We hire out pick-and-place cells to packers and assemblers by the month, and need a four-axis SCARA robot arm for them.
Hirers run the arms hard, crash them now and then, and send them back to our own workshop to be made ready for the next job.

1. We need 300 arms a year.
2. Reach is 1000 mm from column axis to tool axis, with a 400 mm lift stroke. Payload is 10 kg rated and 20 kg at most; the heavier load may move more slowly.
3. The arm swings at least 120° each side of straight ahead, picks as close as 350 mm to the column axis, and turns a part 300° each way.
4. With 10 kg and the tool raised, it carries at 4 m/s at full reach. It lifts at 1 m/s and presses down with 200 N.
5. It returns to a taught point within 0.05 mm.
6. It bolts to our pedestals: four M12 on a 200 mm square, and two 8 mm dowels on its sides, 40 mm behind the front right bolt and 40 mm ahead of the rear left one. The tool end reaches 50 mm below the mounting face. Nothing stands more than 1200 mm above it.
7. Our grippers clamp on a 25 mm round shank and pass their lines up through it; they need a 15 mm way.
8. Two 8 mm and two 6 mm air hoses, fifteen signal cores and one network line must reach the outer arm.
9. Our cabinets give 220 V and drive 1850 W of motors. Use is indoors, IP20.
10. With the drives off, the load stays up until someone chooses to let it down by hand.
11. If control fails at top speed with 10 kg, the arm stops before it strikes its own structure, and only small parts need renewing.
12. Lines that flex can be exchanged without soldering. Mass is 65 kg at most.
13. The maker is a general machine builder. This volume won't carry large dedicated tools, and assembly is by hand.

The designer's answer:

I start with the stretched arm, since it sets most loads. At 1.0 m, 20 kg puts 20 × 9.81 × 1.0 = 196 N·m on the shoulder before anything moves. I estimate the stretched arm with 10 kg at 23.3 kg·m² about the column. The 0.05 mm target is just as hard: at 1 m, one arc minute is 0.29 mm, so a gearbox with even one minute of play fails.

I split the reach into 600 mm and 400 mm. With the elbow at 156°, the tool axis comes in to √(600² + 400² − 2·600·400·cos 24°) = 285 mm. The shoulder gets ±137°.

**Two level joints without play**

Play rules out ordinary planetary reducers here, so both joints use strain wave gears with built-in crossed roller bearings: size 32 at the shoulder, size 25 at the elbow. They turn 81:1 and 51:1, as mounted. A 750 W motor gives 2.39 × 81 = 194 N·m, but the gear is rated for 150, so 150 is what I count on, with 395 peak. That is 395 / 23.3 = 17 rad/s², or 4 m/s at the tool in about 0.24 s. At 372°/s the motor runs at 5020 rpm, under its 6000 but above the 4800 that the catalogue allows a greased size 32 gear, so speeds above 355°/s are to be tested, and the controller must not exceed that until the gear's maker allows more. The 500 W elbow motor gives 81 N·m, against the gear's 51 rated and 127 peak.

I could keep the elbow motor in the base and drive through a belt. Its 1.5 kg at 0.6 m is only 0.54 kg·m², about 2% of the total, and a 600 mm belt run would add stretch. It sits on the elbow axis instead.

The bearings are the tight place. I estimate a tilt of 550 N·m at the shoulder with 20 kg and the quill out, where the bearing takes 580; the elbow sees 243 of 258. The controller must therefore scale speed and acceleration to load and quill position. With 10 kg raised it allows 30 m/s² sideways, which at 1 m is √30 = 5.5 m/s. With the quill fully out it allows 16 m/s², so 4.0 m/s.

**Lift and roll on one shaft**

A ball screw beside a splined shaft would do, but it adds a second upright over 400 mm long, and a bridge to join the two, near the arm's tip. I choose a hollow 25 mm ball screw spline with two rotary nuts. Its 18 mm bore takes the gripper's lines.

The 400 W lift motor drives the ball nut through 25 and 40 teeth. On a 25 mm lead, that gives 1.27 × 1.6 × 2π / 0.025 × 0.9 = 460 N; I rate it at 455. Lifting 20 kg and the 1.3 kg quill at 4 m/s² takes 294 N. At 1300 mm/s the motor turns at 4990 rpm. The 200 W roll motor has a 10:1 gearhead and a 2:1 belt, for 0.64 × 20 × 0.9 = 11.5 N·m. A 20 N·m peak pulls 500 N in that belt, so it is of the high-torque grade.

Both motors need brakes. If only the ball nut were held, the shaft could spin down through it. The weight puts 209 × 0.025 / 2π = 0.83 N·m on the spline, and the roll brake holds 12.8.

**Arms, base and cover**

The inner arm is a 150 × 70 mm hollow extrusion in 6061-T6, with 12 mm floors and 6 mm sides. At 772 mm long it weighs 8.7 kg before machining; a solid bar would weigh 22 kg. Both faces are milled for the gears.

The outer frame carries three drives and two nuts at different heights, which suits a ribbed A356 sand casting with 6 mm walls. The base is cast iron, also sand cast, round one core. Aluminium would be lighter, but 65 kg leaves room for iron's stiffness. Panels and legs are laser-cut steel. The cover is vacuum formed from ABS, because an injection tool nearly 600 mm long isn't warranted at 300 a year. The arm's small end caps, two per robot, are moulded.

**Stopping a runaway**

At 372°/s the arm holds ½ × 23.3 × 6.49² = 490 J. The shoulder buffer touches at 137.5° and the arm reaches the cable bracket just past 145°. On a 94 mm radius that leaves 12.3 mm, so the mean force is at least 40 kN. A linear spring would peak at 80 kN and throw the arm back. I let a pin crush a polyamide buffer instead: 24 × 16 mm at about 100 MPa gives 38 kN, rising as it is squeezed; I expect up to 58 kN.

The elbow has only 2° before the nose can meet the bracket, or 3.6 mm square to the stop. Its estimated 154 J need 43 kN. Polyamide over 24 × 10 mm would give 24 kN, so these buffers are soft aluminium 5052-H32, which yields at about 195 MPa and gives 47 kN. At 60 kN, the shoulder pin sees 60,000 × 11 / 1357 = 486 MPa in bending at its root, hence 42CrMo4.

**Lines over the top**

Motors and gears fill both joint axes, so a loom through the joints would need offset motors and hollow gears. I take it up a cast bracket and over in an arched conduit, whose ends stand on the shoulder axis and 24 mm behind the elbow axis, so their distance changes by only about 50 mm. The lines lie free for 1.72 m. Both joints at their ends twist them by 293°, or 170° a metre, and the stiffest hose bears 250. If the conduit's 0.97 m took all the twist it would be 302° a metre, so the lines are greased and fill only 38% of a 32 mm bore. The loom remains a wear part.

**Building and servicing it**

The shoulder motor goes into the base on its flange, then gear, ring, stop block and inner arm. The elbow is built on the frame and bolted up from inside the inner arm. Each belt hangs slack on its drive pulley while the nut's pulley is lowered into it; jack screws then tighten it, reachable from above with the drives in place. The loom arrives on the user panel. The cover is threaded over its free end, which is then led down the bracket and plugged in. The price is that the cover comes right off only after the loom's base end is freed.

**Check against the brief**

- Volume: the processes suit 300 a year, with no large moulding tool.
- Reach 1000 mm, stroke 400 mm: met. Payload of 10 and 20 kg: to be tested. My estimate has the load's centre 100 mm under the tool end, and leaves only 5% in hand at the shoulder bearing.
- Swing ±137°, near pick 285 mm, roll ±360°: met.
- Carrying at 4 m/s: met, up to 5.5 m/s in a steady swing with the tool raised. Lift 1.3 m/s and press 455 N rated: met.
- Return within 0.05 mm: to be tested.
- Pedestal pattern: met. The tool end reaches 93 mm below the face, and the conduit's top is at 1011 mm: met.
- Shank 25 mm, way 18 mm: met. Air, signal and network lines: met, with two 8 mm and two 6 mm hoses, fifteen cores and one Cat6 line.
- 220 V, 750 + 500 + 400 + 200 = 1850 W: met. IP20: to be tested.
- Load held with the drives off: met, as the lift brake holds 1.5 N·m against 0.52 from 20 kg and the quill. Letting it down by hand: missed. A button frees both brakes while pressed, but needs the cabinet's 24 V, and the load must be supported meanwhile or it drops. Before the arm goes into production, the button must free the lift brake alone, with that motor's phases shorted to slow the fall, and a test with 20 kg must show that the load can be stopped at any height and leaves time to pull a hand clear. Two things have to be worked out first: a contact that can short the phases only while the driver is cut off from them, and the speed at which the shorted motor balances the 0.83 × 25 / 40 = 0.52 N·m that the weight puts on it. The model doesn't have this release yet.
- Runaway with 10 kg: sized by estimate, to be tested. My sums leave out the rotors' energy and a motor that still drives, which at the shoulder adds 395 × 0.131 = 52 J. The elbow has only 47 / 43, or 9%, in hand, so both stops must be recalculated before release, and the elbow's buffers made taller if they fall short. With 20 kg at full top speed, an estimated 700 J is more than the shoulder stop takes; the controller must hold that load to three quarters speed. After any hard crash the reducer needs checking too, for most of the stop's force, up to 58 kN at the shoulder and 47 kN at the elbow, returns through its bearing. A reducer is no small part: these forces have yet to be compared with the bearings' static ratings, and if they are too high, the stops must move to a larger radius.
- Loom exchange: met, with a plug, hose end or ring at every end. Mass 56 kg: met.

Pinch points stay: the quill's top collar sinks into the cover's chimney at the bottom of the stroke, and its lower collar closes on the nose boss at the top. So the arm may run only in a fenced cell, and its manual must say so; the fence is part of the cell, not of the arm.

design.py (build123d, millimetres) builds the pieces and their assembly, and ends with product, the parts list, where each made piece names the folder of its shop programs. Its other words: bodies: what moves as one, the first standing still; joins: how the copies of a body hold; joints: a tree, each at 0 in the pose drawn; couples: gears, screws, belts and cables; order: each copy with the way it comes from, and how far; show: about six seconds of the product at work; stands: false if it is held, hung or bolted down; mounted: what a wall, door or bench holds; carries: the load of its use; yearly: how many are made in a year; spec: the ratings, loads, sizes and flows of such a product; drives: what moves each axis; tools: tool points with their payload; unit: two parts of one bought reducer or screw; harnesses: wires and cables with their ends, holds and runs, cut to length. Part 1 of 4:

FILE: design.py
"""Four-axis SCARA robot, 1000 mm reach, 400 mm stroke, 10 kg rated and 20 kg at most."""
import math
from functools import cache
from typing import NamedTuple

from build123d import *


UP = (Align.CENTER, Align.CENTER, Align.MIN)
DOWN = (Align.CENTER, Align.CENTER, Align.MAX)
FLIP = Rot(180, 0, 0)
FINE_PITCH = {24: 1.5}
PITCH = {3: 0.5, 4: 0.7, 5: 0.8, 6: 1.0, 8: 1.25, 10: 1.5, 16: 2.0} | FINE_PITCH  # ISO 261
CLEAR = {3: 3.4, 4: 4.5, 5: 5.5, 6: 6.6, 10: 11}  # ISO 273 medium
COUNTERBORE = {4: 8, 5: 9.5, 10: 17.5}
COUNTERSINK = {3: 6.8, 6: 13.6}  # for ISO 10642
FIT, CLOSE_FIT = 0.04, 0.02  # come off pilots and shafts; the close one where a motor is centred on its gear
LEAD_IN = 0.5
CAPTIVE_WASHER = {4: (9, 0.8), 5: (10, 1)}  # ISO 10673
TOOTHED_WASHER_T = 0.6
M4_NUT = (4, 7, 3.2)  # ISO 4032


class Holes(NamedTuple):
    """Like holes, sunk into a face whose normal points out of the metal."""
    face: Plane
    points: list
    d: float
    depth: float
    tapped: bool = False
    through: bool = False

    def places(self, above=0.0):
        return [self.face.location * Pos(x, y, above) for x, y in self.points]


class Motor(NamedTuple):
    flange: float
    pilot: float
    pcd: float
    screw: int
    shaft: float
    shaft_length: float
    key: int
    key_depth: float
    hub_depth: float
    length: float
    braked: bool = False


class Gear(NamedTuple):
    d: float
    ring_height: float
    ring_pcd: float
    output_d: float
    height: float
    output_pcd: float
    cup_d: float
    screw: int
    fixed_seal: float
    output_seal: float
    fit: float


class Pad(NamedTuple):
    """A hard stop's buffer; its thickness is taken under the cradle."""
    width: float
    thickness: float
    height: float


def circle_of(pcd, count, start=0.0, x=0.0):
    return [(x + pcd / 2 * math.cos(a), pcd / 2 * math.sin(a)) for a in (math.radians(start + 360 * k / count) for k in range(count))]


def both_sides(xs, y):
    return [(x, side * y) for x in xs for side in (1, -1)]


def top(z):
    return Plane.XY.offset(z)


def underside(z):
    return Plane((0, 0, z), (1, 0, 0), (0, 0, -1))


def back(x):
    """A face that looks to the rear; its points are (height, y)."""
    return Plane((x, 0, 0), (0, 0, 1), (-1, 0, 0))


def tan(degrees):
    return math.tan(math.radians(degrees))


# Axes
INNER_LINK, OUTER_LINK = 600, 400
J1_RANGE, J2_RANGE, J4_RANGE = 137, 156, 360
STROKE, STROKE_UP = 400, 71

# Drives: IEC-style 80 and 60 servo flanges, keys to DIN 6885, hat-type strain wave gears of sizes 32 and 25
J1_MOTOR = Motor(80, 70, 90, 6, 19, 35, 6, 3.5, 2.8, 122)
J2_MOTOR = Motor(60, 50, 70, 5, 14, 30, 5, 3, 2.3, 117)
J3_MOTOR = J2_MOTOR._replace(length=119, braked=True)
J4_MOTOR = J2_MOTOR._replace(length=100, braked=True)
MOTOR_EAR, PILOT_HEIGHT, SHAFT_SHOULDER, KEY_LENGTH, KEY_Z = 8, 3, 4, 20, 17
SOCKET_HEIGHT, SOCKET_ASIDE = 10, 11
WASHER_T, WASHER_RIM, HUB_PROUD = 3, 3, 0.5
J1_GEAR = Gear(142, 25, 132, 110, 42, 100, 82, 5, 118, 87, FIT)
J2_GEAR = Gear(110, 20, 102, 85, 34, 77, 62, 4, 90, 66, CLOSE_FIT)
RING_SCREWS, OUTPUT_SCREWS, HAT_FLANGE, SEAL_CORD, SEAL_GROOVE, SEAL_WIDTH = 12, 16, 3, 1.5, 1.2, 2
GEAR_RECESS = 2
GEARHEAD_LENGTH, GEARHEAD_RATIO, J1_RATIO, J2_RATIO = 55, 10, 81, 51

# Base
BASE_BACK, BASE_R, BASE_DRAFT, DECK_Z = -170, 80, 1, 317
HEAD_R, WAIST_Z, HEAD_FROM, HEAD_Z = 78, 264, 290, 324.5
FOOT_FRONT, FOOT_WIDTH, FOOT_T, FOOT_CORNER = 84, 230, 19, 18
FOOT_RELIEF, FOOT_RELIEF_DEPTH = (-112, 32), 1.5
BOLT_SEAT_Z, BOLT_SEAT_R, BOLT_SEAT_Y, BOLT_SEAT_CUT = 17, 40, 126, 4  # a level seat at each corner of the foot
BASE_WALL, DECK_T, BACK_WALL, LEDGE_T, MOTOR_WAY = 8, 14, 16, 16, 116
BACK_WINDOW, BACK_WINDOW_Z = 108, 21
FLOOR_R, FLOOR_BACK, FLOOR_LEDGE, FLOOR_RECESS, FLOOR_T = 73, -160, 13, 5, 2
ARM_Z = 340
FLANGE_D, FLANGE_T = J1_GEAR.d - 0.1, 16
J1_GEAR_Z = ARM_Z + GEAR_RECESS - J1_GEAR.height
LEDGE_Z = J1_GEAR_Z - FLANGE_T
RING_D, RING_T, RING_SINK = 154, 13, 6
RING_Z = J1_GEAR_Z + J1_GEAR.ring_height
PANEL_T, PANEL_WIDTH, PANEL_FROM, PANEL_SPLIT, PANEL_SCREW_Y = 4, 146, 3, 179, 64
FOOT_HOLES = Holes(underside(0), both_sides((-145, 55), 100), 13.5, FOOT_T + 1, through=True)  # for M12 on 200 x 200
FOOT_DOWELS = Holes(underside(0), [(15, 100), (-105, -100)], 8, FOOT_T + 1, through=True)  # 8 H7
FOOT_EARTH = Holes(underside(0), [(-120, -100)], 5, FOOT_T + 1, True, True)
FLOOR_TAPS = Holes(underside(FLOOR_RECESS), both_sides((-140, -10), 67) + [(67, 0)], 4, 8, True)
LEDGE_TAPS = Holes(top(LEDGE_Z), circle_of(J1_GEAR.ring_pcd, RING_SCREWS, 15), 5, LEDGE_T, True, True)
EYE_TAPS = Holes(top(DECK_Z), both_sides((-146,), 55), 10, DECK_T, True, True)
LOWER_PANEL_TAPS = Holes(back(BASE_BACK), both_sides((12, PANEL_SPLIT - 8), PANEL_SCREW_Y), 4, 9, True)
UPPER_PANEL_TAPS = Holes(back(BASE_BACK), both_sides((PANEL_SPLIT + 8, DECK_Z - 9), PANEL_SCREW_Y), 4, 9, True)
EARTH_BOSS, EARTH_BOSS_X, EARTH_BOSS_Y, EARTH_BOSS_STOCK, EARTH_SEAT_WIDTH = (134, 168), (-157, -139), 38, 2, 16  # just inside the back window
EARTH_TAPS = Holes(back(EARTH_BOSS_X[0] + EARTH_BOSS_STOCK), [(z, EARTH_BOSS_Y + 7) for z in (EARTH_BOSS[0] + 8, EARTH_BOSS[1] - 8)], 4, 10, True)  # on a bare seat
PLATE_RIVETS = Holes(Plane.XZ.offset(BASE_R), [(x, z) for x in (-116, -52) for z in (32, 69)], 2.5, 5)  # for the rating plate

# Hard stops: a solid pin stands in both walls of the inner arm, and runs into the cradle of a buffer. This yields, which limits the force; it is renewed after a crash.
# They are sized for top speed with the rated 10 kg. The shoulder's buffer, of cast polyamide, halts the arm by 145 degrees, where it is 2 from the cable bracket.
# The elbow's is of soft aluminium, for it has only the way to 158.5 degrees, where the nose can meet the bracket.
STOP_MARGIN = 0.5  # degrees past the range: room for a buffer's glue line, swelling and tolerances
J1_STOP, J2_STOP = J1_RANGE + STOP_MARGIN, J2_RANGE + STOP_MARGIN
PIN_D, J1_PIN_X, J1_PIN_HEIGHT, J2_PIN_X, J2_PIN_HEIGHT = 24, 94, 19, -111, 13.5
PIN_SHANK, PIN_SEAT, PIN_ROOT_R = 30, 63, 1  # a pin's bore in the arm and its depth
PIN_TAP = Holes(underside(0), [(0, 0)], 6, 12, True)
J1_PAD, J2_PAD, CRADLE_R, CRADLE_DEPTH = Pad(25, 20, 20), Pad(34, 12.3, 10), PIN_D / 2 + 1, 6
BLOCK_R, BLOCK_WIDTH, BLOCK_HEIGHT, BLOCK_SINK = J1_PIN_X, 26, 21, 10.5
DOWEL_D, DOWEL_LENGTH = 12, 30
BLOCK_CHORD = PIN_D / 2 + J1_PAD.thickness  # from the pin's axis to the block's end, both on one circle
BLOCK_ENDS = [Rot(0, 0, side * J1_STOP) * Pos(BLOCK_R, 0) * Rot(0, 0, 90 + side * (90 + math.degrees(math.asin(BLOCK_CHORD / 2 / BLOCK_R)))) * Pos(0, -BLOCK_CHORD) for side in (1, -1)]
BLOCK_SCREWS, BLOCK_DOWELS = ([circle_of(2 * BLOCK_R, 1, 180 + side * angle)[0] for side in (1, -1)] for angle in (6, 16.5))
BLOCK_HOLES = Holes(top(BLOCK_HEIGHT), BLOCK_SCREWS, CLEAR[10], BLOCK_HEIGHT, through=True)
BLOCK_SINKS = Holes(top(BLOCK_HEIGHT), BLOCK_SCREWS, COUNTERBORE[10], BLOCK_SINK)
BLOCK_DOWEL_HOLES = Holes(top(BLOCK_HEIGHT), BLOCK_DOWELS, DOWEL_D - 0.02, BLOCK_HEIGHT, through=True)  # a press fit
BLOCK_TAPS = Holes(top(DECK_Z), BLOCK_SCREWS, 10, DECK_T, True, True)
DECK_DOWEL_HOLES = Holes(top(DECK_Z), BLOCK_DOWELS, DOWEL_D + 0.02, DECK_T, through=True)  # a push fit
LUG_REACH, LUG_STOCK, LUG_FROM, LUG_ROOT = 119, 2.5, 84, 2  # its flanks are milled, clear of the boss and of the hull
LUG_PIN_AT = circle_of(-2 * J2_PIN_X, 1, 180 - J2_STOP)[0]
LUG_WIDTH = 2 * round(LUG_PIN_AT[1] - PIN_D / 2 - J2_PAD.thickness, 1)

# Shoulder flange and ring
SPIGOT_D, SPIGOT_BORE, SPIGOT_HEIGHT = J1_GEAR.output_d - CLOSE_FIT, 102, 1.8  # enters the flexspline's inner pilot
FLANGE_HOLES = Holes(underside(0), LEDGE_TAPS.points, CLEAR[5], FLANGE_T, through=True)
FLANGE_TAPS = Holes(underside(0), circle_of(J1_MOTOR.pcd, 4, 45), 6, 10, True)  # blind, to keep the grease in
RING_BORE = J1_GEAR.output_d + 2
RING_HOLES = Holes(top(RING_T), LEDGE_TAPS.points, CLEAR[5], RING_T, through=True)
RING_SINKS = Holes(top(RING_T), LEDGE_TAPS.points, COUNTERBORE[5], RING_SINK)

# Inner arm, from its underside on the shoulder axis
ARM_TAIL, ARM_TIP, ARM_HEIGHT, ARM_EDGE_R = -95, 677, 70, 6
ARM_WIDTH, ARM_FLOOR, ARM_SIDE, ARM_VOID_R = 150, 12, 6, 8
CAP_DEPTH, CAP_EDGE, CAP_WALL, CAP_DRAFT, CAP_SCREWS = 19, 9, 2.5, 1.5, both_sides((-68, 68), 28)
SHOULDER_LID, SHOULDER_LID_R, SHOULDER_LID_T, SHOULDER_WAY = (150, 130), 14, 1.5, 114
ELBOW_LID_D, ELBOW_LID_T, ELBOW_WAY, LID_GAP = 116, 3, 90, 0.3
J1_OUTPUT_HOLES = Holes(underside(GEAR_RECESS), circle_of(J1_GEAR.output_pcd, OUTPUT_SCREWS), CLEAR[5], ARM_FLOOR - GEAR_RECESS, through=True)
J2_OUTPUT_HOLES = Holes(top(ARM_HEIGHT - GEAR_RECESS), circle_of(J2_GEAR.output_pcd, OUTPUT_SCREWS, x=INNER_LINK), CLEAR[4], ARM_FLOOR - GEAR_RECESS, through=True)
SHOULDER_LID_TAPS = Holes(top(ARM_HEIGHT - SHOULDER_LID_T), both_sides((-56, 56), 56), 4, ARM_FLOOR - SHOULDER_LID_T, True, True)
ELBOW_LID_PCD = 102
ELBOW_LID_HOLES = Holes(top(ELBOW_LID_T), circle_of(ELBOW_LID_PCD, 4, 45), CLEAR[3], ELBOW_LID_T, through=True)
ELBOW_LID_TAPS = Holes(underside(ELBOW_LID_T), circle_of(ELBOW_LID_PCD, 4, 45, INNER_LINK), 3, ARM_FLOOR - ELBOW_LID_T, True, True)
J1_PIN_BORE = Holes(underside(0), [(J1_PIN_X, 0)], PIN_SHANK, PIN_SEAT)
J2_PIN_BORE = Holes(top(ARM_HEIGHT), [(INNER_LINK + J2_PIN_X, 0)], PIN_SHANK, PIN_SEAT)
PIN_SCREW_HOLES = [Holes(face, seat.points, CLEAR[6], ARM_HEIGHT - PIN_SEAT, through=True) for face, seat in ((top(ARM_HEIGHT), J1_PIN_BORE), (underside(0), J2_PIN_BORE))]
# An installer's M16 cap screw in one of these has a head as wide as the pin; it meets the shoulder's buffer first, and narrows that side's swing to 105 degrees
LIMIT_TAPS = Holes(underside(0), [circle_of(2 * J1_PIN_X, 1, angle)[0] for angle in (-32, 32)], 16, ARM_FLOOR, True, True)
# On each gear's axis: the way for grease, and to the screw that frees the motor from its wave generator
SERVICE_TAPS = [Holes(holes.face, [(x, 0)], 24, holes.depth, True, True) for holes, x in ((J1_OUTPUT_HOLES, 0), (J2_OUTPUT_HOLES, INNER_LINK))]
CAP_TAPS = [Holes(Plane((x, 0, ARM_HEIGHT / 2), (0, 1, 0), (way, 0, 0)), CAP_SCREWS, 4, 10, True) for x, way in ((ARM_TAIL, -1), (ARM_TIP, 1))]

# Belts: HTD 5M, 15 wide
BELT_PITCH, BELT_WIDTH, BELT_BACK, PITCH_LINE = 5, 15, 1.7, 0.57
GROOVE_R, GROOVE_DEPTH, GROOVE_FLARE, TOOTH_TIP_R = 1.55, 2.16, 6, 0.5  # the groove for an ISO 13050 H5M tooth, 3.05 wide and 2.06 high
DRIVE_TEETH, SCREW_TEETH, SPLINE_TEETH, LIFT_BELT, ROLL_BELT = 25, 40, 50, 550, 740
TOOTH_WIDTH, PULLEY_FLANGE, PULLEY_RIM, PULLEY_HUB_D, PULLEY_BORE, PULLEY_SINK = 17, 1.5, 2.3, 26, 27, 4.5
PULLEY_T = TOOTH_WIDTH + PULLEY_FLANGE
HUB_LENGTH = J3_MOTOR.shaft_length - SHAFT_SHOULDER + HUB_PROUD


def tip_radius(teeth):
    return round(teeth * BELT_PITCH / math.tau - PITCH_LINE, 2)


def centre_distance(belt, teeth):
    straight, step = belt - (teeth + DRIVE_TEETH) * BELT_PITCH / 2, (teeth - DRIVE_TEETH) * BELT_PITCH / math.pi
    return round((straight + math.sqrt(straight ** 2 - 2 * step ** 2)) / 4, 1)


# Outer arm, from the seam between frame and cover on the elbow axis
SEAM_Z = 490
TAIL_X, TAIL_R, NOSE_X, NOSE_R = -10, 86, 439, 40
FLANK_R, CHEEK_R, CHEEK_ANGLE = 1400, 110, 47  # the cheeks are drawn in, to pass the cable bracket with the arm folded
FRAME_DEPTH, FRAME_DRAFT, FRAME_EDGE_R, ELBOW_BOSS_D, ELBOW_BOSS_Z, NOSE_PAD_Z = 65, 2, 12, 142, -78, -68
FRAME_WALL, LIP_INSET, LIP_HEIGHT, LIP_RAKE = 6, 3.2, 3, 1.5
ELBOW_HUB_D, ELBOW_DECK_T, QUILL_HUB_D, QUILL_HUB_Z = 128, 18, 96, -44
J2_GEAR_Z = ARM_Z + ARM_HEIGHT - GEAR_RECESS + J2_GEAR.height - SEAM_Z
J2_MOTOR_Z = J2_GEAR_Z + ELBOW_DECK_T
RIB_Y, RIB_T, LOW_SEAT, HIGH_SEAT, RIB_FROM, RIB_END, POST_D = 50, 11, -13, 9, -50, 300, 14
BELLY_FROM, BELLY_TO, BELLY_ENDS, BELLY_WIDTH, BELLY_PROUD = 128, 356, (64, 30), 92, 1.5
LIFT_X = OUTER_LINK - centre_distance(LIFT_BELT, SCREW_TEETH)
ROLL_X = OUTER_LINK - centre_distance(ROLL_BELT, SPLINE_TEETH)
PLATE_LENGTH, PLATE_WIDTH, PLATE_T, PLATE_SLOT_X, PLATE_TRAVEL = 70, 118, 6, 22, 6
MOTOR_PAD, HIGH_FROM, HIGH_TO = 66, LIFT_X - 29, LIFT_X + 51
BAR_WIDTH, BAR_HEIGHT, BAR_X = 10, 8, 46  # a bar across the ribs, ahead of each motor plate; its jack screw tightens the belt
JACK_LENGTH, JACK_HEAD, JACK_NOTCH = 16, 2.8, (3, 40)  # the hexagon head pushes in a notch of the plate; it and its lock nut lie open to a spanner, ahead of the motor
BAR_HOLES = Holes(top(BAR_HEIGHT), both_sides((0,), RIB_Y), CLEAR[4], BAR_HEIGHT, through=True)
JACK_TAP = Holes(Plane.YZ.offset(BAR_WIDTH / 2), [(0, BAR_HEIGHT / 2)], 4, BAR_WIDTH, True, True)

# Quill: ball screw spline 25 x 25 with two rotary nuts
QUILL_D, QUILL_LENGTH, QUILL_TIP_Z, QUILL_LEAD, HELIX_FROM = 25, 664, 236, 25, 170
QUILL_BORE, QUILL_FLAT = 18, (10, 10, 1)  # tool end 25 h7; the flat's height above the tip, length and depth
QUILL_THREAD, QUILL_THREAD_LENGTH = 24, 15  # the top collar is screwed on, then pinched
NUT_D, NUT_RING_D, NUT_FLANGE_D, NUT_FLANGE_T, NUT_FLANGE_PCD, NUT_PCD, NUT_SCREWS = 47, 66, 86, 7, 75, 38, 6
SPLINE_NUT_LENGTH, SPLINE_RING_LENGTH, SCREW_NUT_LENGTH, SCREW_RING_LENGTH = 71, 37, 58, 25
NUT_RECESS, CARRIER_T, SCREW_RING_BELOW = 10, 10, 13
ROLL_TEETH_Z = LOW_SEAT + PLATE_T - SHAFT_SHOULDER - HUB_LENGTH + PULLEY_FLANGE
LIFT_TEETH_Z = ROLL_TEETH_Z + HIGH_SEAT - LOW_SEAT
COLLAR_D, COLLAR_T, COLLAR_Z, COLLAR_SLIT, COLLAR_SCREW_X, COLLAR_SEAT = 44, 12, 52, 1.5, -16.5, 6
BOSS_D, BOSS_STEP_D, BOSS_STEP, BOSS_HEIGHT, BOSS_BLEND = 91, 53, 30, 48.7, 5
BOSS_Z, BOSS_BORE, BOSS_LIP, BOSS_MOUTH = -117, 49, 18, 48
BUFFER_D, BUFFER_T = 42, 10  # a polyurethane ring meets each collar
SCREW_NUT_Z = LIFT_TEETH_Z + PULLEY_T - NUT_RECESS
GUARD_D, GUARD_FLANGE_T, GUARD_PILOT, GUARD_ROOF, GUARD_Z = 57, 11, 5.5, 4, HIGH_SEAT + CARRIER_T + NUT_FLANGE_T
GUARD_HEIGHT = SCREW_NUT_Z + SCREW_NUT_LENGTH + 1 + GUARD_ROOF - GUARD_Z
BOSS_SEAT = NOSE_PAD_Z - NUT_FLANGE_T - BOSS_Z
FLANGE_POINTS = circle_of(NUT_FLANGE_PCD, NUT_SCREWS, 30)
BOSS_HOLES = Holes(underside(BOSS_STEP), FLANGE_POINTS, CLEAR[5], BOSS_SEAT - BOSS_STEP, through=True)
BOSS_SINKS = Holes(underside(BOSS_STEP), FLANGE_POINTS, COUNTERBORE[5], 5.5)
GUARD_HOLES = Holes(top(GUARD_FLANGE_T), FLANGE_POINTS, CLEAR[5], GUARD_FLANGE_T, through=True)
POSTS = [(52, 0), (-40, 48), (-40, -48)]  # about the quill
CARRIER_SIDE = [(59, 12, 7), (26, 45, 25), (-45, 57, 7), (-67, 26, 7)]
CARRIER_HOLES = Holes(top(CARRIER_T), POSTS, 6, CARRIER_T, through=True)  # wide, so that the nut finds the shaft's line
CARRIER_TAPS = Holes(top(CARRIER_T), FLANGE_POINTS, 5, CARRIER_T, True, True)
SPACER_TAPS = Holes(top(CARRIER_T), both_sides((-58,), 22), 4, CARRIER_T, True, True)

# Cover
COVER_WALL, COVER_DRAFT, COVER_RAKE, COVER_STEP, COVER_EDGE_R, CROWN_R, SEAM_GAP = 2.6, 2.2, 21, 2.5, 14, 320, 0.2
SPINE = [(-110, 175), (-50, 185), (0, 192), (50, 195), (100, 191), (160, 179), (220, 160), (285, 135), (365, 97), (430, 63), (500, 21)]
CREASE = [(-110, 135), (-14, 137), (38, 135), (106, 126), (141, 114), (175, 98), (210, 79), (245, 63), (280, 50), (350, 34), (420, 24), (500, 18)]
CHIMNEY_D, CHIMNEY_Z, CHIMNEY_BORE, CHIMNEY_BLEND = 59, 125, 48, 5
SPACER_LENGTH, DIMPLE_D, DIMPLE_DRAFT = 75, 14, 20  # two spacers on the nut carrier hold the cover's nose down and its chimney on the quill's line
DIMPLE_HOLES = Holes(top(HIGH_SEAT + CARRIER_T + SPACER_LENGTH + COVER_WALL), [(OUTER_LINK + x, y) for x, y in SPACER_TAPS.points], CLEAR[4], COVER_WALL, through=True)

# User panel, in a recess of the cover, about the conduit's fitting
USER_TILT = 5
USER_FACE = Plane(Pos(-24, 0, 177) * Rot(0, -USER_TILT, 0))
RECESS_FROM, RECESS_TO, RECESS_WIDTH, RECESS_LEDGE = -38, 106, 94, 10
USER_WIDTH = 116
USER_PORTS = {"air 8": [(67, -24), (67, 0)], "air 6": [(43, -24), (43, 0)], "network": [(66, 24)], "button": [(42, 24)], "lamp": [(87, 26)]}
USER_DSUB = Pos(88, -8) * Rot(0, 0, 90)
COVER_TAPS = Holes(top(PANEL_T), both_sides((4, 94), 42), 4, PANEL_T, True, True)
USER_HOLES = Holes(top(PANEL_T), both_sides((22, 76), 48), CLEAR[3], PANEL_T, through=True)
LEG_T, LEG_Y, LEG_FROM, LEG_TO, LEG_FLANGE, LEG_HEAD, SHELF_FROM, SHELF_Y = 2, 58, -48, 85, 16, (12, 86), 35, 25
BRACE_Z, BRACE_FLANGE, BRACE_WINDOW, BRACE_SCREWS, DRIVER_WAY = (22, 152), 20, (50, 134, 72), [(-35, 32), (-35, 142)], 9
CLAMP_D, SMALL_CLAMP_D, CLAMP_BAND, CLAMP_WIDTH, CLAMP_TAB, CLAMP_REACH = 25, 7, 2, 12, 1.2, 10  # DIN 3016-1
CLAMP_POST_D, CLAMP_POST_LENGTH, CLAMP_ASIDE = 10, 44, CLAMP_D / 2 + CLAMP_REACH
BASE_POST_AT, SMALL_CLAMP_AT = (196, -CLAMP_ASIDE), (64, 84)
CLINCH_NUTS = {3: (4.2, 6.3, 1.5), 4: (5.4, 7.9, 2)}  # hole, body and its height
ARM_CLAMP_HOLE = Holes(back(LEG_FROM), [(41, -CLAMP_ASIDE)], CLINCH_NUTS[4][0], LEG_T, through=True)  # low behind the elbow's motor, to leave the loom length to twist
TIE_X, TIE_Z, TIE_BRIDGE, TIE_HOLE = 12, 3, 10, 5  # two holes in each leg take a cable tie
CLAMP_POST_TAPS = [Holes(face, [(0, 0)], 4, 10, True) for face in (top(CLAMP_POST_LENGTH), underside(0))]
LEG_TAPS = Holes(top(LOW_SEAT), both_sides((-38, 77), RIB_Y), 4, 10, True)
ROLL_TAPS = Holes(top(LOW_SEAT), both_sides((ROLL_X - PLATE_SLOT_X, ROLL_X + PLATE_SLOT_X), RIB_Y), 4, 11, True)
LIFT_TAPS = Holes(top(HIGH_SEAT), both_sides((LIFT_X - PLATE_SLOT_X, LIFT_X + PLATE_SLOT_X), RIB_Y), 4, 11, True)
BAR_TAPS = [Holes(top(z), both_sides((x + BAR_X,), RIB_Y), 4, 11, True) for x, z in ((LIFT_X, HIGH_SEAT), (ROLL_X, LOW_SEAT))]
USER_PADS = [*[[(OUTER_LINK - x, y) for x in (70, 90)] for y in (50, -50)], both_sides((OUTER_LINK + 56,), 12)]  # for a camera or valves
USER_TAPS = Holes(underside(-FRAME_DEPTH - BELLY_PROUD), [p for pad in USER_PADS for p in pad], 4, FRAME_WALL + BELLY_PROUD + 1, True, True)
POST_TAPS = Holes(top(HIGH_SEAT), [(OUTER_LINK + x, y) for x, y in POSTS], 5, 11, True)
J2_MOTOR_TAPS = Holes(top(J2_MOTOR_Z), circle_of(J2_MOTOR.pcd, 4, 45), 5, 10, True)
J2_GEAR_TAPS = Holes(underside(J2_GEAR_Z), circle_of(J2_GEAR.ring_pcd, RING_SCREWS, 15), 4, 12, True)
SPLINE_TAPS = Holes(underside(NOSE_PAD_Z), [(OUTER_LINK + x, y) for x, y in FLANGE_POINTS], 5, 13, True)
FIXTURE_HOLES = [Holes(J2_GEAR_TAPS.face, circle_of(J2_GEAR.ring_pcd, 2), CLEAR[5], ELBOW_DECK_T, through=True),  # they hold the frame on the mill
                 Holes(SPLINE_TAPS.face, circle_of(NUT_FLANGE_PCD, 2, x=OUTER_LINK), CLEAR[5], QUILL_HUB_Z - NOSE_PAD_Z, through=True)]

# Cable bracket, in the base's frame
BRACKET_FRONT, BRACKET_BACK, BRACKET_NOSE, BRACKET_LEAN = BASE_BACK - PANEL_T - 0.5, -209, 37, 35
BRACKET_TOE, BRACKET_HEEL, BRACKET_KNEE, BRACKET_CHIN, BRACKET_TOP, BRACKET_BROW = 224, 264, 453, 543, 605, -27
BRACKET_WIDTH, BRACKET_NECK, BRACKET_WALL, BRACKET_DRAFT, SEAT_PROUD = 72, 60, 4, 1.2, 0.5
CHIN_BEVEL, CHIN_R = 24, 22
NECK_SIDE = [(-230, 364), (-150, 322), (-20, 322), (-20, 526), (-230, 522)]
LID_T, BACK_LID_Z, BACK_LID_WIDTH, TOP_LID_WIDTH, TOP_LID_NOSE, TOP_LID_SLOPE, NUT_WAY = 1.5, (270, 424), 52, 58, 33, 168, 56
TOE_LID, FRONT_SEAT_WIDTH = (7, 50), 64
TOP_SEAT = top(BRACKET_TOP + SEAT_PROUD)
SLOPE_SEAT = Plane(Pos(BRACKET_BROW, 0, BRACKET_TOP + SEAT_PROUD) * Rot(0, -BRACKET_LEAN, 0))
BACK_SEAT = back(BRACKET_BACK - SEAT_PROUD)
FRONT_SEAT = Plane((BRACKET_FRONT + SEAT_PROUD, 0, 0), (0, 0, 1), (1, 0, 0))
TOE_ANGLE = math.degrees(math.atan2(BRACKET_FRONT - BRACKET_BACK, BRACKET_HEEL - BRACKET_TOE))
TOE_SEAT = Plane(Pos(BRACKET_FRONT, 0, BRACKET_TOE) * Rot(0, -90 - TOE_ANGLE, 0)).offset(SEAT_PROUD)
BRACKET_SEATS = [(TOP_SEAT, BRACKET_BROW - 2, TOP_LID_NOSE, TOP_LID_WIDTH), (SLOPE_SEAT, -TOP_LID_SLOPE, 1, TOP_LID_WIDTH),
                 (BACK_SEAT, *BACK_LID_Z, BACK_LID_WIDTH), (FRONT_SEAT, BRACKET_TOE + 8, DECK_Z - 6, FRONT_SEAT_WIDTH), (TOE_SEAT, *TOE_LID, FRONT_SEAT_WIDTH)]
CABLE_WAY = (243, 300, 36)  # from, to and width of the way from the base into the bracket
STRIP_WALL, STRIP_LIP = 1.2, 2  # its rubber lining
BRACKET_WINDOWS = [(FRONT_SEAT, CABLE_WAY), (BACK_SEAT, (BACK_LID_Z[0] + 6, BACK_LID_Z[1] - 18, 30)), (SLOPE_SEAT, (8 - TOP_LID_SLOPE, -14, 36)), (TOE_SEAT, (TOE_LID[0] + 11, TOE_LID[1] - 8, 34))]
BRACKET_TAPS = Holes(FRONT_SEAT, both_sides((254, 296), 26), 5, 9, True)
BACK_LID_TAPS = Holes(BACK_SEAT, both_sides((278, 416), 21), 3, 6, True)
TOP_LID_TAPS = Holes(TOP_SEAT, both_sides((27,), 24), 3, 6, True)
SLOPE_LID_TAPS = Holes(SLOPE_SEAT, both_sides((-24, -160), 24), 3, 6, True)
TOE_LID_TAPS = Holes(TOE_SEAT, both_sides((13, 44), 26), 3, 6, True)

# Conduit and its fittings: M40 x 1.5 to EN 60423
CONDUIT_D, CONDUIT_BORE, CONDUIT_CREST = 42.8, 32, 990  # the socket for a corrugated conduit of 42.5, and its bore: wide enough for the loom to turn in
FITTING_D, FITTING_HEIGHT, FITTING_AF, FITTING_HEX, FITTING_THREAD, FITTING_TAIL, FITTING_GRIP, FITTING_BORE = 52, 43, 50, 10, 40, 12, 24, 33.5

# Panel parts: thread, pitch, nut across flats, length behind the face
PORTS = {"air 8": (16, 1, 19, 24), "air 6": (14, 1, 17, 22), "network": (20, 1, 23, 24), "button": (12, 0.75, 14, 20), "lamp": (8, 1, 12, 18)}
PANEL_NUT_T = 4
BASE_PORTS = {"air 8": [(86, 28), (110, 28)], "air 6": [(133, 28), (155, 28)], "network": [(88, -28)]}
BASE_DSUB = Pos(132, -28)
DSUB_SCREWS, DSUB_CUTOUT, DSUB_BACK = 33.3, (27, 10.5), 9  # DA-15 to IEC 60807
ROUND_SOCKETS, SOCKET_FLANGE, SOCKET_SCREWS, SOCKET_D, SOCKET_LENGTH, SOCKET_BACK = both_sides((47,), 22), 36, 28, 28, 19, 14
SOCKET_PLATE, SOCKET_WINDOW = (20, 74, 96), (29, 65, 80)  # from, to and width
SOCKET_PLATE_TAPS = Holes(top(PANEL_T), [(z, y) for z in (24.5, 69.5) for y in (-43, 0, 43)], 3, PANEL_T, True, True)
EARTH_STUD_D, RING_TONGUE = 4, 0.8
PANEL_EARTH_AT, SOCKET_EARTH_AT, LEG_EARTH_AT, BRACKET_EARTH_AT = (100, 0), (41, 0), (70, 50), (224, 36)
COVER_SPACER, SCREW_LOCK = (4, 8, SPACER_LENGTH, 8, 10), (3, 5, 5, 6, 4)  # thread, across flats, length, stud and tapped depth

# Boards
BOARD_T, CLINCH_HOLE, STANDOFF_HEIGHT = 1.6, CLINCH_NUTS[3][0], 8
ENCODER_BOARD, ENCODER_BOARD_HOLES, ENCODER_BOARD_X = (84, 92), both_sides((-37, 37), 41), -86
BRAKE_BOARD, BRAKE_BOARD_HOLES, BRAKE_BOARD_X = (44, 74), both_sides((-17, 17), 32), 59
ENCODER_PLUGS = {axis: (-21, 11 * axis - 28) for axis in (1, 2, 3, 4)}  # pin 1 of each axis's socket
CELL_HOLDER, CELL_HOLDER_PEGS = (25, 26), [(6, -2.75), (-6, -49.2)]  # Keystone 2460, for one AA cell
SIGNAL_NETS = [net for axis in ENCODER_PLUGS for net in ("+5V", "GND", f"SD{axis}P", f"SD{axis}N")] + ["FG"]
CONTROL_NETS = ["+24V", "0V", "BRAKE3", "BRAKE4", "LAMP"]
BUTTON_NETS = ["+24V", "RELEASE", "LAMP", "0V"]


def encoder_nets(axis):
    return [*SIGNAL_NETS[4 * axis - 4:4 * axis], "VBAT", "GND", "FG"]


def drill(*sets):
    """Sinks sets of holes into the part being built; a blind thread has its tap drill three pitches deeper."""
    for holes in sets:
        with Locations(*holes.places()):
            Cylinder(holes.d / 2, holes.depth, align=DOWN, mode=Mode.SUBTRACT)
            if holes.tapped and not holes.through:
                Cylinder((holes.d - PITCH[holes.d]) / 2, holes.depth + 3 * PITCH[holes.d], align=DOWN, mode=Mode.SUBTRACT)


def countersink(holes, screw):
    with Locations(*holes.places()):
        CounterSinkHole(holes.d / 2, COUNTERSINK[screw] / 2, holes.depth, counter_sink_angle=90)


def bore(d, z0, z1, x=0.0, lead_in=()):
    """An upright bore in the part being built, with a lead-in chamfer at the heights named."""
    with Locations((x, 0, z0)):
        Cylinder(d / 2, z1 - z0, align=UP, mode=Mode.SUBTRACT)
    for z in lead_in:
        with Locations(Pos(x, 0, z) * (FLIP if z == z1 else Rot())):
            Cone(d / 2 + LEAD_IN, d / 2, LEAD_IN, align=UP, mode=Mode.SUBTRACT)


def outline(points, plane=Plane.XZ):
    """A closed outline through (x, y) or (x, y, corner radius)."""
    with BuildSketch() as sketch:
        with BuildLine():
            Polyline(*[p[:2] for p in points], close=True)
        make_face()
        for x, y, radius in (p for p in points if len(p) == 3):
            fillet(sketch.vertices().sort_by_distance((x, y, 0))[0], radius)
    face = sketch.face()
    return plane * (face if face.normal_at().Z > 0 else -face)


def strip(x0, x1, width, radius):
    """A round-cornered rectangle along x."""
    with BuildSketch() as sketch:
        with Locations(((x0 + x1) / 2, 0)):
            RectangleRounded(x1 - x0, width, radius)
    return sketch.face()


def d_shape(radius, rear, corner=0.0):
    """The base's plan: round about the shoulder axis, square at the rear."""
    with BuildSketch() as sketch:
        with BuildLine():
            Polyline((0, radius), (rear, radius), (rear, -radius), (0, -radius))
            ThreePointArc((0, -radius), (radius, 0), (0, radius))
        make_face()
        if corner:
            fillet(sketch.vertices().group_by(Axis.X)[0], corner)
    return sketch.face()


# ---------------------------------------------------------------- base

def base_body(stock=0.0):
    """The base's outside; stock stands on the faces that are milled."""
    half, rear = FOOT_WIDTH / 2, BASE_BACK - 20
    fall = half * tan(BASE_DRAFT + 0.1)
    with BuildPart() as body:
        extrude(outline([(rear, -half), (FOOT_FRONT - fall, -half, FOOT_CORNER), (FOOT_FRONT, 0), (FOOT_FRONT - fall, half, FOOT_CORNER), (rear, half)], top(-stock)), 40)
        extrude(outline([(-half, -stock), (half, -stock), (half, FOOT_T), (0, FOOT_T + fall), (-half, FOOT_T)], Plane.YZ), 200, both=True, mode=Mode.INTERSECT)
        extrude(d_shape(BASE_R, rear + 6), DECK_Z + stock, taper=BASE_DRAFT)
        revolve(outline([(0, WAIST_Z), (HEAD_R - 3, WAIST_Z), (HEAD_R, HEAD_FROM), (HEAD_R, HEAD_Z + stock), (0, HEAD_Z + stock)]))
        split(bisect_by=Plane.YZ.offset(BASE_BACK - stock))
        root = [e for e in body.edges().filter_by_position(Axis.Z, FOOT_T + 0.3, FOOT_T + fall)
                if e.center().X > BASE_BACK + 1 and all(math.hypot(max(p.X, 0), p.Y) < BASE_R for p in (e @ 0, e @ 1))]
        fillet(root, 3)
    return body.part


def base_room(out=1.0):
    """What the base's core leaves hollow; it runs out past the floor and the back."""
    ceiling = DECK_Z - DECK_T
    with BuildPart() as room:
        extrude(top(FOOT_T) * d_shape(BASE_R - BASE_WALL, BASE_BACK), ceiling - FOOT_T, taper=BASE_DRAFT)
        split(bisect_by=Plane.YZ.offset(BASE_BACK + BACK_WALL))
        fillet(room.edges().group_by(Axis.X)[0].sort_by(SortBy.LENGTH)[-2:], 5)
        fillet(room.edges().group_by(Axis.Z)[0], 3)
        bore(2 * HEAD_R - 6, LEDGE_Z - LEDGE_T, ceiling)
        extrude(top(-out) * d_shape(FLOOR_R - FLOOR_LEDGE, FLOOR_BACK + FLOOR_LEDGE, 8), FOOT_T + out)
        extrude(back(BASE_BACK - out) * strip(BACK_WINDOW_Z, ceiling, BACK_WINDOW, 8), -BACK_WALL - out)
        with Locations((0, 0, LEDGE_Z - LEDGE_T)):
            Cylinder(MOTOR_WAY / 2, LEDGE_T + 5, align=UP)
        boss = Plane((sum(EARTH_BOSS_X) / 2, EARTH_BOSS_Y, 0), (0, 0, 1), (0, 1, 0))
        extrude(boss * strip(*EARTH_BOSS, EARTH_BOSS_X[1] - EARTH_BOSS_X[0], 3), BASE_R - EARTH_BOSS_Y, taper=-2, mode=Mode.SUBTRACT)
    return room.part


def make_base():
    with BuildPart() as base:
        add(base_body())
        add(base_room(), mode=Mode.SUBTRACT)
        bore(J1_GEAR.d, LEDGE_Z, HEAD_Z, lead_in=[HEAD_Z])
        extrude(d_shape(FLOOR_R, FLOOR_BACK, 10), FLOOR_RECESS, mode=Mode.SUBTRACT)
        extrude(strip(*FOOT_RELIEF, FOOT_WIDTH + 10, 1), FOOT_RELIEF_DEPTH, mode=Mode.SUBTRACT)
        with BuildSketch(top(BOLT_SEAT_Z)):
            with Locations(*[(x + math.copysign(BOLT_SEAT_R, x), math.copysign(BOLT_SEAT_Y, y)) for x, y in FOOT_HOLES.points]):
                SlotCenterToCenter(2 * BOLT_SEAT_R, 2 * BOLT_SEAT_R)
        extrude(amount=BOLT_SEAT_CUT, mode=Mode.SUBTRACT)
        with BuildSketch(EARTH_TAPS.face):
            with Locations((sum(EARTH_BOSS) / 2, EARTH_TAPS.points[0][1])):
                SlotCenterToCenter(EARTH_BOSS[1] - EARTH_BOSS[0], EARTH_SEAT_WIDTH)
        extrude(amount=2 * EARTH_BOSS_STOCK, mode=Mode.SUBTRACT)
        drill(FOOT_HOLES, FOOT_DOWELS, FOOT_EARTH, EARTH_TAPS, FLOOR_TAPS, LEDGE_TAPS, EYE_TAPS, BLOCK_TAPS, DECK_DOWEL_HOLES, LOWER_PANEL_TAPS, UPPER_PANEL_TAPS, PLATE_RIVETS)
    return base.part


def pierce(points, d):
    """Round holes in the sketch being built."""
    with Locations(*points):
        Circle(d / 2, mode=Mode.SUBTRACT)


def pierce_ports(ports, dsub):
    for kind, points in ports.items():
        pierce(points, PORTS[kind][0] + 0.4)
    with Locations(dsub):
        RectangleRounded(*DSUB_CUTOUT, 2, mode=Mode.SUBTRACT)


def dsub_taps(place):
    return Holes(top(PANEL_T), [tuple((place * Pos(side * DSUB_SCREWS / 2, 0)).position)[:2] for side in (1, -1)], 3, PANEL_T, True, True)


SOCKET_TAPS = Holes(top(PANEL_T), [(z + a, y + b) for z, y in ROUND_SOCKETS for a, b in both_sides((-SOCKET_SCREWS / 2, SOCKET_SCREWS / 2), SOCKET_SCREWS / 2)], 3, PANEL_T, True, True)


def make_floor_plate():
    with BuildPart() as plate:
        with BuildSketch():
            add(d_shape(FLOOR_R - 0.5, FLOOR_BACK + 0.5, 10))
            pierce(FLOOR_TAPS.points, CLEAR[4])
            pierce([(ENCODER_BOARD_X + x, y) for x, y in ENCODER_BOARD_HOLES], CLINCH_HOLE)
        extrude(amount=FLOOR_T)
    return plate.part


def make_connector_panel():
    with BuildPart() as panel:
        with BuildSketch():
            add(strip(PANEL_FROM, PANEL_SPLIT - 0.25, PANEL_WIDTH, 3))
            pierce(LOWER_PANEL_TAPS.points, CLEAR[4])
            add(strip(*SOCKET_WINDOW, 3), mode=Mode.SUBTRACT)
            pierce([PANEL_EARTH_AT], EARTH_STUD_D)
            pierce_ports(BASE_PORTS, BASE_DSUB)
        extrude(amount=PANEL_T)
        drill(SOCKET_PLATE_TAPS, dsub_taps(BASE_DSUB))
    return panel.part


def make_socket_plate():
    with BuildPart() as plate:
        with BuildSketch():
            add(strip(*SOCKET_PLATE, 3))
            pierce(SOCKET_PLATE_TAPS.points, CLEAR[3])
            pierce(ROUND_SOCKETS, SOCKET_D + 0.5)
            pierce([SOCKET_EARTH_AT], EARTH_STUD_D)
        extrude(amount=PANEL_T)
        drill(SOCKET_TAPS)
    return plate.part


def make_bracket_plate():
    with BuildPart() as plate:
        with BuildSketch():
            add(strip(PANEL_SPLIT + 0.25, DECK_Z - 1, PANEL_WIDTH, 3))
            add(strip(*CABLE_WAY, 10), mode=Mode.SUBTRACT)
            pierce(UPPER_PANEL_TAPS.points + [BASE_POST_AT], CLEAR[4])
            pierce(BRACKET_TAPS.points, CLEAR[5])
            pierce([BRACKET_EARTH_AT], EARTH_STUD_D)
        extrude(amount=PANEL_T)
    return plate.part


def make_motor_flange():
    with BuildPart() as flange:
        Cylinder(FLANGE_D / 2, FLANGE_T, align=UP)
        Cylinder(J1_MOTOR.pilot / 2, FLANGE_T, align=UP, mode=Mode.SUBTRACT)
        chamfer(flange.edges().filter_by(GeomType.CIRCLE), LEAD_IN)
        with BuildSketch(top(FLANGE_T)):
            Circle(SPIGOT_D / 2)
            Circle(SPIGOT_BORE / 2, mode=Mode.SUBTRACT)
        extrude(amount=SPIGOT_HEIGHT)
        chamfer(flange.edges().group_by(Axis.Z)[-1].sort_by(SortBy.LENGTH)[-1], LEAD_IN)
        bore(J1_MOTOR.pilot + 2 * SEAL_WIDTH, 0, SEAL_GROOVE)
        drill(FLANGE_HOLES, FLANGE_TAPS)
    return flange.part


def make_shoulder_ring():
    with BuildPart() as ring:
        Cylinder(RING_D / 2, RING_T, align=UP)
        Cylinder(RING_BORE / 2, RING_T, align=UP, mode=Mode.SUBTRACT)
        chamfer(ring.edges().filter_by(GeomType.CIRCLE), LEAD_IN)
        drill(RING_HOLES, RING_SINKS)
    return ring.part


def make_stop_block():
    """An arc about the shoulder axis, with a stop face at each end."""
    with BuildPart() as block:
        Cylinder(BLOCK_R + BLOCK_WIDTH / 2, BLOCK_HEIGHT, align=UP)
        Cylinder(BLOCK_R - BLOCK_WIDTH / 2, BLOCK_HEIGHT, align=UP, mode=Mode.SUBTRACT)
        for end in BLOCK_ENDS:
            split(bisect_by=Plane(end * Plane.XZ.location))
        drill(BLOCK_HOLES, BLOCK_SINKS, BLOCK_DOWEL_HOLES)
    return block.part


def stop_buffer(pad):
    """From the middle of its back's lower edge; the cradle faces +y."""
    with BuildPart() as buffer:
        with BuildSketch():
            Rectangle(pad.width, pad.thickness + CRADLE_DEPTH, align=(Align.CENTER, Align.MIN))
            pierce([(0, pad.thickness + CRADLE_R)], 2 * CRADLE_R)
        extrude(amount=pad.height)
    return buffer.part


def make_shoulder_buffer():
    return stop_buffer(J1_PAD)


def make_elbow_buffer():
    return stop_buffer(J2_PAD)


def make_quill_buffer():
    return sleeve(BUFFER_D, PULLEY_BORE, BUFFER_T)


def stop_pin(height):
    """From its foot in the arm's far wall."""
    shank, head, shoulder, tip = (PIN_SHANK - CLOSE_FIT) / 2, PIN_D / 2, PIN_SEAT - PIN_ROOT_R, PIN_SEAT + height
    with BuildPart() as pin:
        revolve(outline([(0, 0), (shank, 0), (shank, shoulder), (head, shoulder, PIN_ROOT_R), (head, tip), (0, tip)]))
        rims = pin.edges().filter_by(GeomType.CIRCLE).sort_by(Axis.Z)
        chamfer([rims[0], rims[-1]], LEAD_IN)
        drill(PIN_TAP)
    return pin.part


def make_shoulder_stop_pin():
    return stop_pin(J1_PIN_HEIGHT)


def make_elbow_stop_pin():
    return stop_pin(J2_PIN_HEIGHT)


def shaft_washer(motor):
    with BuildPart() as washer:
        Cylinder(motor.shaft / 2 + WASHER_RIM, WASHER_T, align=UP)
        chamfer(washer.edges().sort_by(Axis.Z)[-1], LEAD_IN)
        Hole(CLEAR[motor.screw] / 2)
    return washer.part


def make_large_shaft_washer():
    return shaft_washer(J1_MOTOR)


def make_shaft_washer():
    return shaft_washer(J2_MOTOR)


def make_clamp_post():
    with BuildPart() as post:
        Cylinder(CLAMP_POST_D / 2, CLAMP_POST_LENGTH, align=UP)
        chamfer(post.edges().filter_by(GeomType.CIRCLE), LEAD_IN)
        drill(*CLAMP_POST_TAPS)
    return post.part


# ---------------------------------------------------------------- cable bracket

def bracket_side(wall=0.0):
    """The cranked outline, or the room inside a wall."""
    lean, shift = tan(BRACKET_LEAN), wall / math.cos(math.radians(BRACKET_LEAN))
    front, rear, nose = BRACKET_FRONT - wall, BRACKET_BACK + wall, BRACKET_NOSE - wall
    chin, crown = BRACKET_CHIN + wall, BRACKET_TOP - wall
    knee = BRACKET_KNEE + shift - wall * lean
    brow = BRACKET_BROW + (shift - wall) / lean
    bevel = CHIN_BEVEL - wall * (2 - math.sqrt(2))
    return outline([(front, BRACKET_TOE + 2.5 * wall), (front, knee, 40 + wall), (front + (chin - knee) / lean, chin, 60 + wall),
                    (nose - bevel, chin, CHIN_R - wall), (nose, chin + bevel, CHIN_R - wall), (nose, crown),
                    (brow, crown), (rear, crown - (brow - rear) * lean, 72 - wall), (rear, BRACKET_HEEL + 0.4 * wall)])

@cache
def bracket_body(wall=0.0):
    """Head and foot are wider than the neck; the sides draw from the middle plane."""
    with BuildPart() as neck:
        extrude(bracket_side(wall), BRACKET_NECK / 2 - wall, taper=BRACKET_DRAFT)
        fillet(neck.edges().group_by(Axis.Y)[0], 3)
    with BuildPart() as body:
        extrude(bracket_side(wall), BRACKET_WIDTH / 2 - wall, taper=BRACKET_DRAFT)
        fillet(body.edges().group_by(Axis.Y)[0], 3)
        extrude(outline([(x, z + (wall if z > BRACKET_KNEE else -wall) / 2) for x, z in NECK_SIDE], Plane.XZ.offset(BRACKET_NECK / 2 - wall - 4)), 11, taper=-55, mode=Mode.SUBTRACT)
        add(neck.part)
        mirror(about=Plane.XZ)
    return body.part


def bracket_room(out=3.0):
    """What the bracket's core leaves hollow: the channel and four windows, less the screw bosses."""
    with BuildPart() as room:
        add(bracket_body(BRACKET_WALL))
        for taps in (BRACKET_TAPS, BACK_LID_TAPS, TOP_LID_TAPS, SLOPE_LID_TAPS, TOE_LID_TAPS):
            with BuildSketch(taps.face):
                with Locations(*[(x, y + math.copysign(8, y)) for x, y in taps.points]):
                    SlotCenterToCenter(16, 13 if taps is TOP_LID_TAPS else taps.d + 6, rotation=90)
            extrude(amount=-taps.depth - 3 * PITCH[taps.d] - 3, mode=Mode.SUBTRACT)
        for seat, window in BRACKET_WINDOWS:
            extrude(seat.offset(out) * strip(*window, 10), -out - BRACKET_WALL - 3)
        with Locations(TOP_SEAT.offset(out)):
            Cylinder(NUT_WAY / 2, out + BRACKET_WALL + 5, align=DOWN)
    return room.part


def seat_pad(seat, x0, x1, width, low, high):
    """A block on a seat that draws from the bracket's middle plane."""
    with BuildPart() as pad:
        extrude(outline([(x0, low), (x1, low), (x1, high), (x0, high)]), width / 2, both=True, taper=BRACKET_DRAFT)
    return seat.location * pad.part


def make_cable_bracket():
    with BuildPart() as bracket:
        add(bracket_body())
        add([seat_pad(*seat, -3, 2) for seat in BRACKET_SEATS])
        for seat, x0, x1, width in BRACKET_SEATS:
            extrude(seat * strip(x0 - 5, x1 + 5, width + 10, 3), 5, mode=Mode.SUBTRACT)
        add(bracket_room(), mode=Mode.SUBTRACT)
        drill(BRACKET_TAPS, BACK_LID_TAPS, TOP_LID_TAPS, SLOPE_LID_TAPS, TOE_LID_TAPS)
    return bracket.part


def flat_lid(span, width, taps):
    with BuildPart() as lid:
        with BuildSketch():
            add(strip(*span, width, 3))
            pierce(taps.points, CLEAR[3])
        extrude(amount=LID_T)
    return lid.part


def make_bracket_back_lid():
    return flat_lid(BACK_LID_Z, BACK_LID_WIDTH, BACK_LID_TAPS)


def make_bracket_toe_lid():
    return flat_lid(TOE_LID, FRONT_SEAT_WIDTH, TOE_LID_TAPS)


def make_bracket_top_lid():
    """From its underside on the shoulder axis; the tail is bent down along the bracket's slope."""
    slope = Plane(TOP_SEAT.location.inverse() * SLOPE_SEAT.location)
    tail, tail_top = (slope.from_local_coords((-TOP_LID_SLOPE, 0, z)) for z in (0, LID_T))
    with BuildPart() as lid:
        extrude(outline([(TOP_LID_NOSE, 0), (TOP_LID_NOSE, LID_T), (BRACKET_BROW - LID_T * tan(BRACKET_LEAN / 2), LID_T, 2 * LID_T),
                         (tail_top.X, tail_top.Z), (tail.X, tail.Z), (BRACKET_BROW, 0, LID_T)]), TOP_LID_WIDTH / 2, both=True)
        fillet([e for e in lid.edges().filter_by(GeomType.LINE) if abs(e.length - LID_T) < 0.01], 3)
        bore(FITTING_THREAD + 0.5, 0, LID_T)
        drill(Holes(top(LID_T), TOP_LID_TAPS.points, CLEAR[3], LID_T), Holes(slope.offset(LID_T), SLOPE_LID_TAPS.points, CLEAR[3] + 0.4, LID_T))
    return lid.part


# ---------------------------------------------------------------- inner arm

def arm_section():
    with BuildSketch() as section:
        RectangleRounded(ARM_WIDTH, ARM_HEIGHT, ARM_EDGE_R)
        RectangleRounded(ARM_WIDTH - 2 * ARM_SIDE, ARM_HEIGHT - 2 * ARM_FLOOR, ARM_VOID_R, mode=Mode.SUBTRACT)
    return section.face()


def make_inner_arm():
    with BuildPart() as arm:
        extrude(Plane((ARM_TAIL, 0, ARM_HEIGHT / 2), (0, 1, 0), (1, 0, 0)) * arm_section(), ARM_TIP - ARM_TAIL)
        bore(J1_GEAR.output_d, 0, GEAR_RECESS, lead_in=[0])
        bore(J2_GEAR.output_d, ARM_HEIGHT - GEAR_RECESS, ARM_HEIGHT, INNER_LINK, [ARM_HEIGHT])
        bore(SHOULDER_WAY, ARM_HEIGHT - ARM_FLOOR, ARM_HEIGHT)
        with BuildSketch(top(ARM_HEIGHT)):
            RectangleRounded(*SHOULDER_LID, SHOULDER_LID_R)
        extrude(amount=-SHOULDER_LID_T, mode=Mode.SUBTRACT)
        bore(ELBOW_WAY, 0, ARM_FLOOR, INNER_LINK)
        bore(ELBOW_LID_D, 0, ELBOW_LID_T, INNER_LINK)
        drill(J1_OUTPUT_HOLES, J2_OUTPUT_HOLES, SHOULDER_LID_TAPS, ELBOW_LID_TAPS, LIMIT_TAPS, *SERVICE_TAPS, *CAP_TAPS)
        bore(PIN_SHANK, 0, PIN_SEAT, J1_PIN_X, [0])
        bore(PIN_SHANK, ARM_HEIGHT - PIN_SEAT, ARM_HEIGHT, INNER_LINK + J2_PIN_X, [ARM_HEIGHT])
        for holes in PIN_SCREW_HOLES:
            countersink(holes, 6)
    return arm.part


def cap_body(wall=0.0):
    half = ARM_WIDTH / 2 + 1
    with BuildPart() as body:
        with BuildSketch():
            RectangleRounded(ARM_WIDTH - 2 * wall, ARM_HEIGHT - 2 * wall, ARM_EDGE_R - wall)
            if wall:
                with Locations(*[(x + math.copysign(5, x), y + math.copysign(5, y)) for x, y in CAP_SCREWS]):
                    RectangleRounded(10 + COUNTERBORE[4] + 2 * wall, 10 + COUNTERBORE[4] + 2 * wall, COUNTERBORE[4] / 2 + wall, mode=Mode.SUBTRACT)
        extrude(amount=CAP_DEPTH + 1, taper=CAP_DRAFT)
        with BuildSketch(Plane.XZ):
            with BuildLine():
                bow = ThreePointArc((-half, CAP_EDGE - wall), (0, CAP_DEPTH - wall), (half, CAP_EDGE - wall))
                Polyline(bow @ 1, (half, -1), (-half, -1), bow @ 0)
            make_face()
        extrude(amount=ARM_HEIGHT, both=True, mode=Mode.INTERSECT)
        if not wall:
            fillet(body.faces().sort_by(Axis.Z)[-1].edges(), 2)
    return body.part


def make_arm_cap():
    with BuildPart() as cap:
        add(cap_body())
        add(cap_body(CAP_WALL), mode=Mode.SUBTRACT)
        with Locations(*[(x, y, CAP_WALL) for x, y in CAP_SCREWS]):
            Cone(COUNTERBORE[4] / 2, COUNTERBORE[4] / 2 + CAP_DEPTH * tan(1), CAP_DEPTH, align=UP, mode=Mode.SUBTRACT)
            Cylinder(CLEAR[4] / 2, CAP_WALL, align=DOWN, mode=Mode.SUBTRACT)
    return cap.part


def make_shoulder_lid():
    with BuildPart() as lid:
        with BuildSketch():
            RectangleRounded(*(size - 2 * LID_GAP for size in SHOULDER_LID), SHOULDER_LID_R)
            pierce(SHOULDER_LID_TAPS.points, CLEAR[4])
        extrude(amount=SHOULDER_LID_T)
    return lid.part


def make_elbow_lid():
    with BuildPart() as lid:
        Cylinder(ELBOW_LID_D / 2 - LID_GAP, ELBOW_LID_T, align=UP)
        countersink(ELBOW_LID_HOLES, 3)
    return lid.part


# ---------------------------------------------------------------- outer arm

def plan(inset=0.0, rake=0.0):
    """The outer arm from above: tail, flanks, cheeks and nose, all tangent arcs. rake draws the nose back."""
    tail, nose = Vector(TAIL_X, 0), Vector(NOSE_X - rake, 0)
    cheek = nose - Vector(CHEEK_R - NOSE_R, 0).rotate(Axis.Z, CHEEK_ANGLE)
    a, b, span = FLANK_R - TAIL_R, FLANK_R - CHEEK_R, (cheek - tail).length
    centre = tail + ((cheek - tail) * (a / span)).rotate(Axis.Z, -math.degrees(math.acos((a * a - b * b + span * span) / (2 * a * span))))
    p, q, n = (c + (c - about).normalized() * (r - inset) for c, about, r in ((tail, centre, TAIL_R), (cheek, centre, CHEEK_R), (nose, cheek, NOSE_R)))
    with BuildSketch() as sketch:
        with BuildLine():
            RadiusArc(n, q, inset - CHEEK_R)
            RadiusArc(q, p, inset - FLANK_R)
            ThreePointArc(p, (tail.X - TAIL_R + inset, 0), (p.X, -p.Y))
            RadiusArc((p.X, -p.Y), (q.X, -q.Y), inset - FLANK_R)
            RadiusArc((q.X, -q.Y), (n.X, -n.Y), inset - CHEEK_R)
            ThreePointArc((n.X, -n.Y), (nose.X + NOSE_R - inset, 0), n)
        make_face()
    return sketch.face()


def tub(inset, z_top):
    """The frame's drafted hull, or the room inside its wall."""
    with BuildPart() as hull:
        extrude(underside(z_top) * plan(inset - z_top * tan(FRAME_DRAFT)), z_top + FRAME_DEPTH - inset, taper=FRAME_DRAFT)
        fillet(hull.edges().group_by(Axis.Z)[0], FRAME_EDGE_R - inset)
    return hull.part


def frame_room(stock=0.0):
    """The tub's inside, less two ribs, two hubs and three posts; stock stands on the faces that are milled."""
    floor, low, high, spread = FRAME_WALL - FRAME_DEPTH, LOW_SEAT + stock, HIGH_SEAT + stock, tan(1.5)
    root, crest = (RIB_T / 2 + (HIGH_SEAT - z) * spread for z in (floor, high))
    flank = [(root + 6, floor - 1), (root, floor + 1, 4), (crest, high)]
    with BuildPart() as ribs:
        extrude(outline([(TAIL_X - TAIL_R, floor - 1), (RIB_END, floor - 1), (HIGH_TO, HIGH_SEAT - 1), (HIGH_TO - (stock + 1) * tan(3), high),
                         (HIGH_FROM + stock * tan(2), high), (HIGH_FROM - (HIGH_SEAT - low) * tan(2), low), (RIB_FROM + stock * tan(3), low),
                         (RIB_FROM - tan(3), LOW_SEAT - 1), (TAIL_X - TAIL_R, LOW_SEAT - 6)]), -2 * RIB_Y)
        extrude(outline([(RIB_Y + side * y, *rest) for side in (1, -1) for y, *rest in flank[::side]], Plane.YZ), OUTER_LINK, both=True, mode=Mode.INTERSECT)
        mirror(about=Plane.XZ)
    with BuildPart() as room:
        add(tub(FRAME_WALL, high + 1))
        add(ribs.part, mode=Mode.SUBTRACT)
        for x, d, z in ((0, ELBOW_HUB_D, J2_MOTOR_Z - 1), (OUTER_LINK, QUILL_HUB_D, QUILL_HUB_Z)):
            hub = outline([(x, floor - 1), (x + d / 2 + 6, floor - 1), (x + d / 2 + 1, floor + 2, 4), (x + d / 2, z, 2), (x, z)])
            revolve(hub, Axis((x, 0, 0), (0, 0, 1)), mode=Mode.SUBTRACT)
        extrude(underside(J2_MOTOR_Z + stock) * strip(-MOTOR_PAD / 2, MOTOR_PAD / 2, MOTOR_PAD, 6), stock + 2, taper=-3, mode=Mode.SUBTRACT)
        for x, y in POSTS:
            with Locations((OUTER_LINK + x, y, high)):
                Cone(POST_D / 2 + (HIGH_SEAT - floor + 1) * spread, POST_D / 2 - stock * spread, high - floor + 1, align=DOWN, mode=Mode.SUBTRACT)
            web = Plane(Pos(OUTER_LINK + x, y) * Rot(0, 0, math.copysign(90, y) if y else 0) * Plane.YZ.location)
            extrude(outline([(-7, floor - 1), (7, floor - 1), (5, LOW_SEAT), (-5, LOW_SEAT)], web), 30, mode=Mode.SUBTRACT)
    return room.part
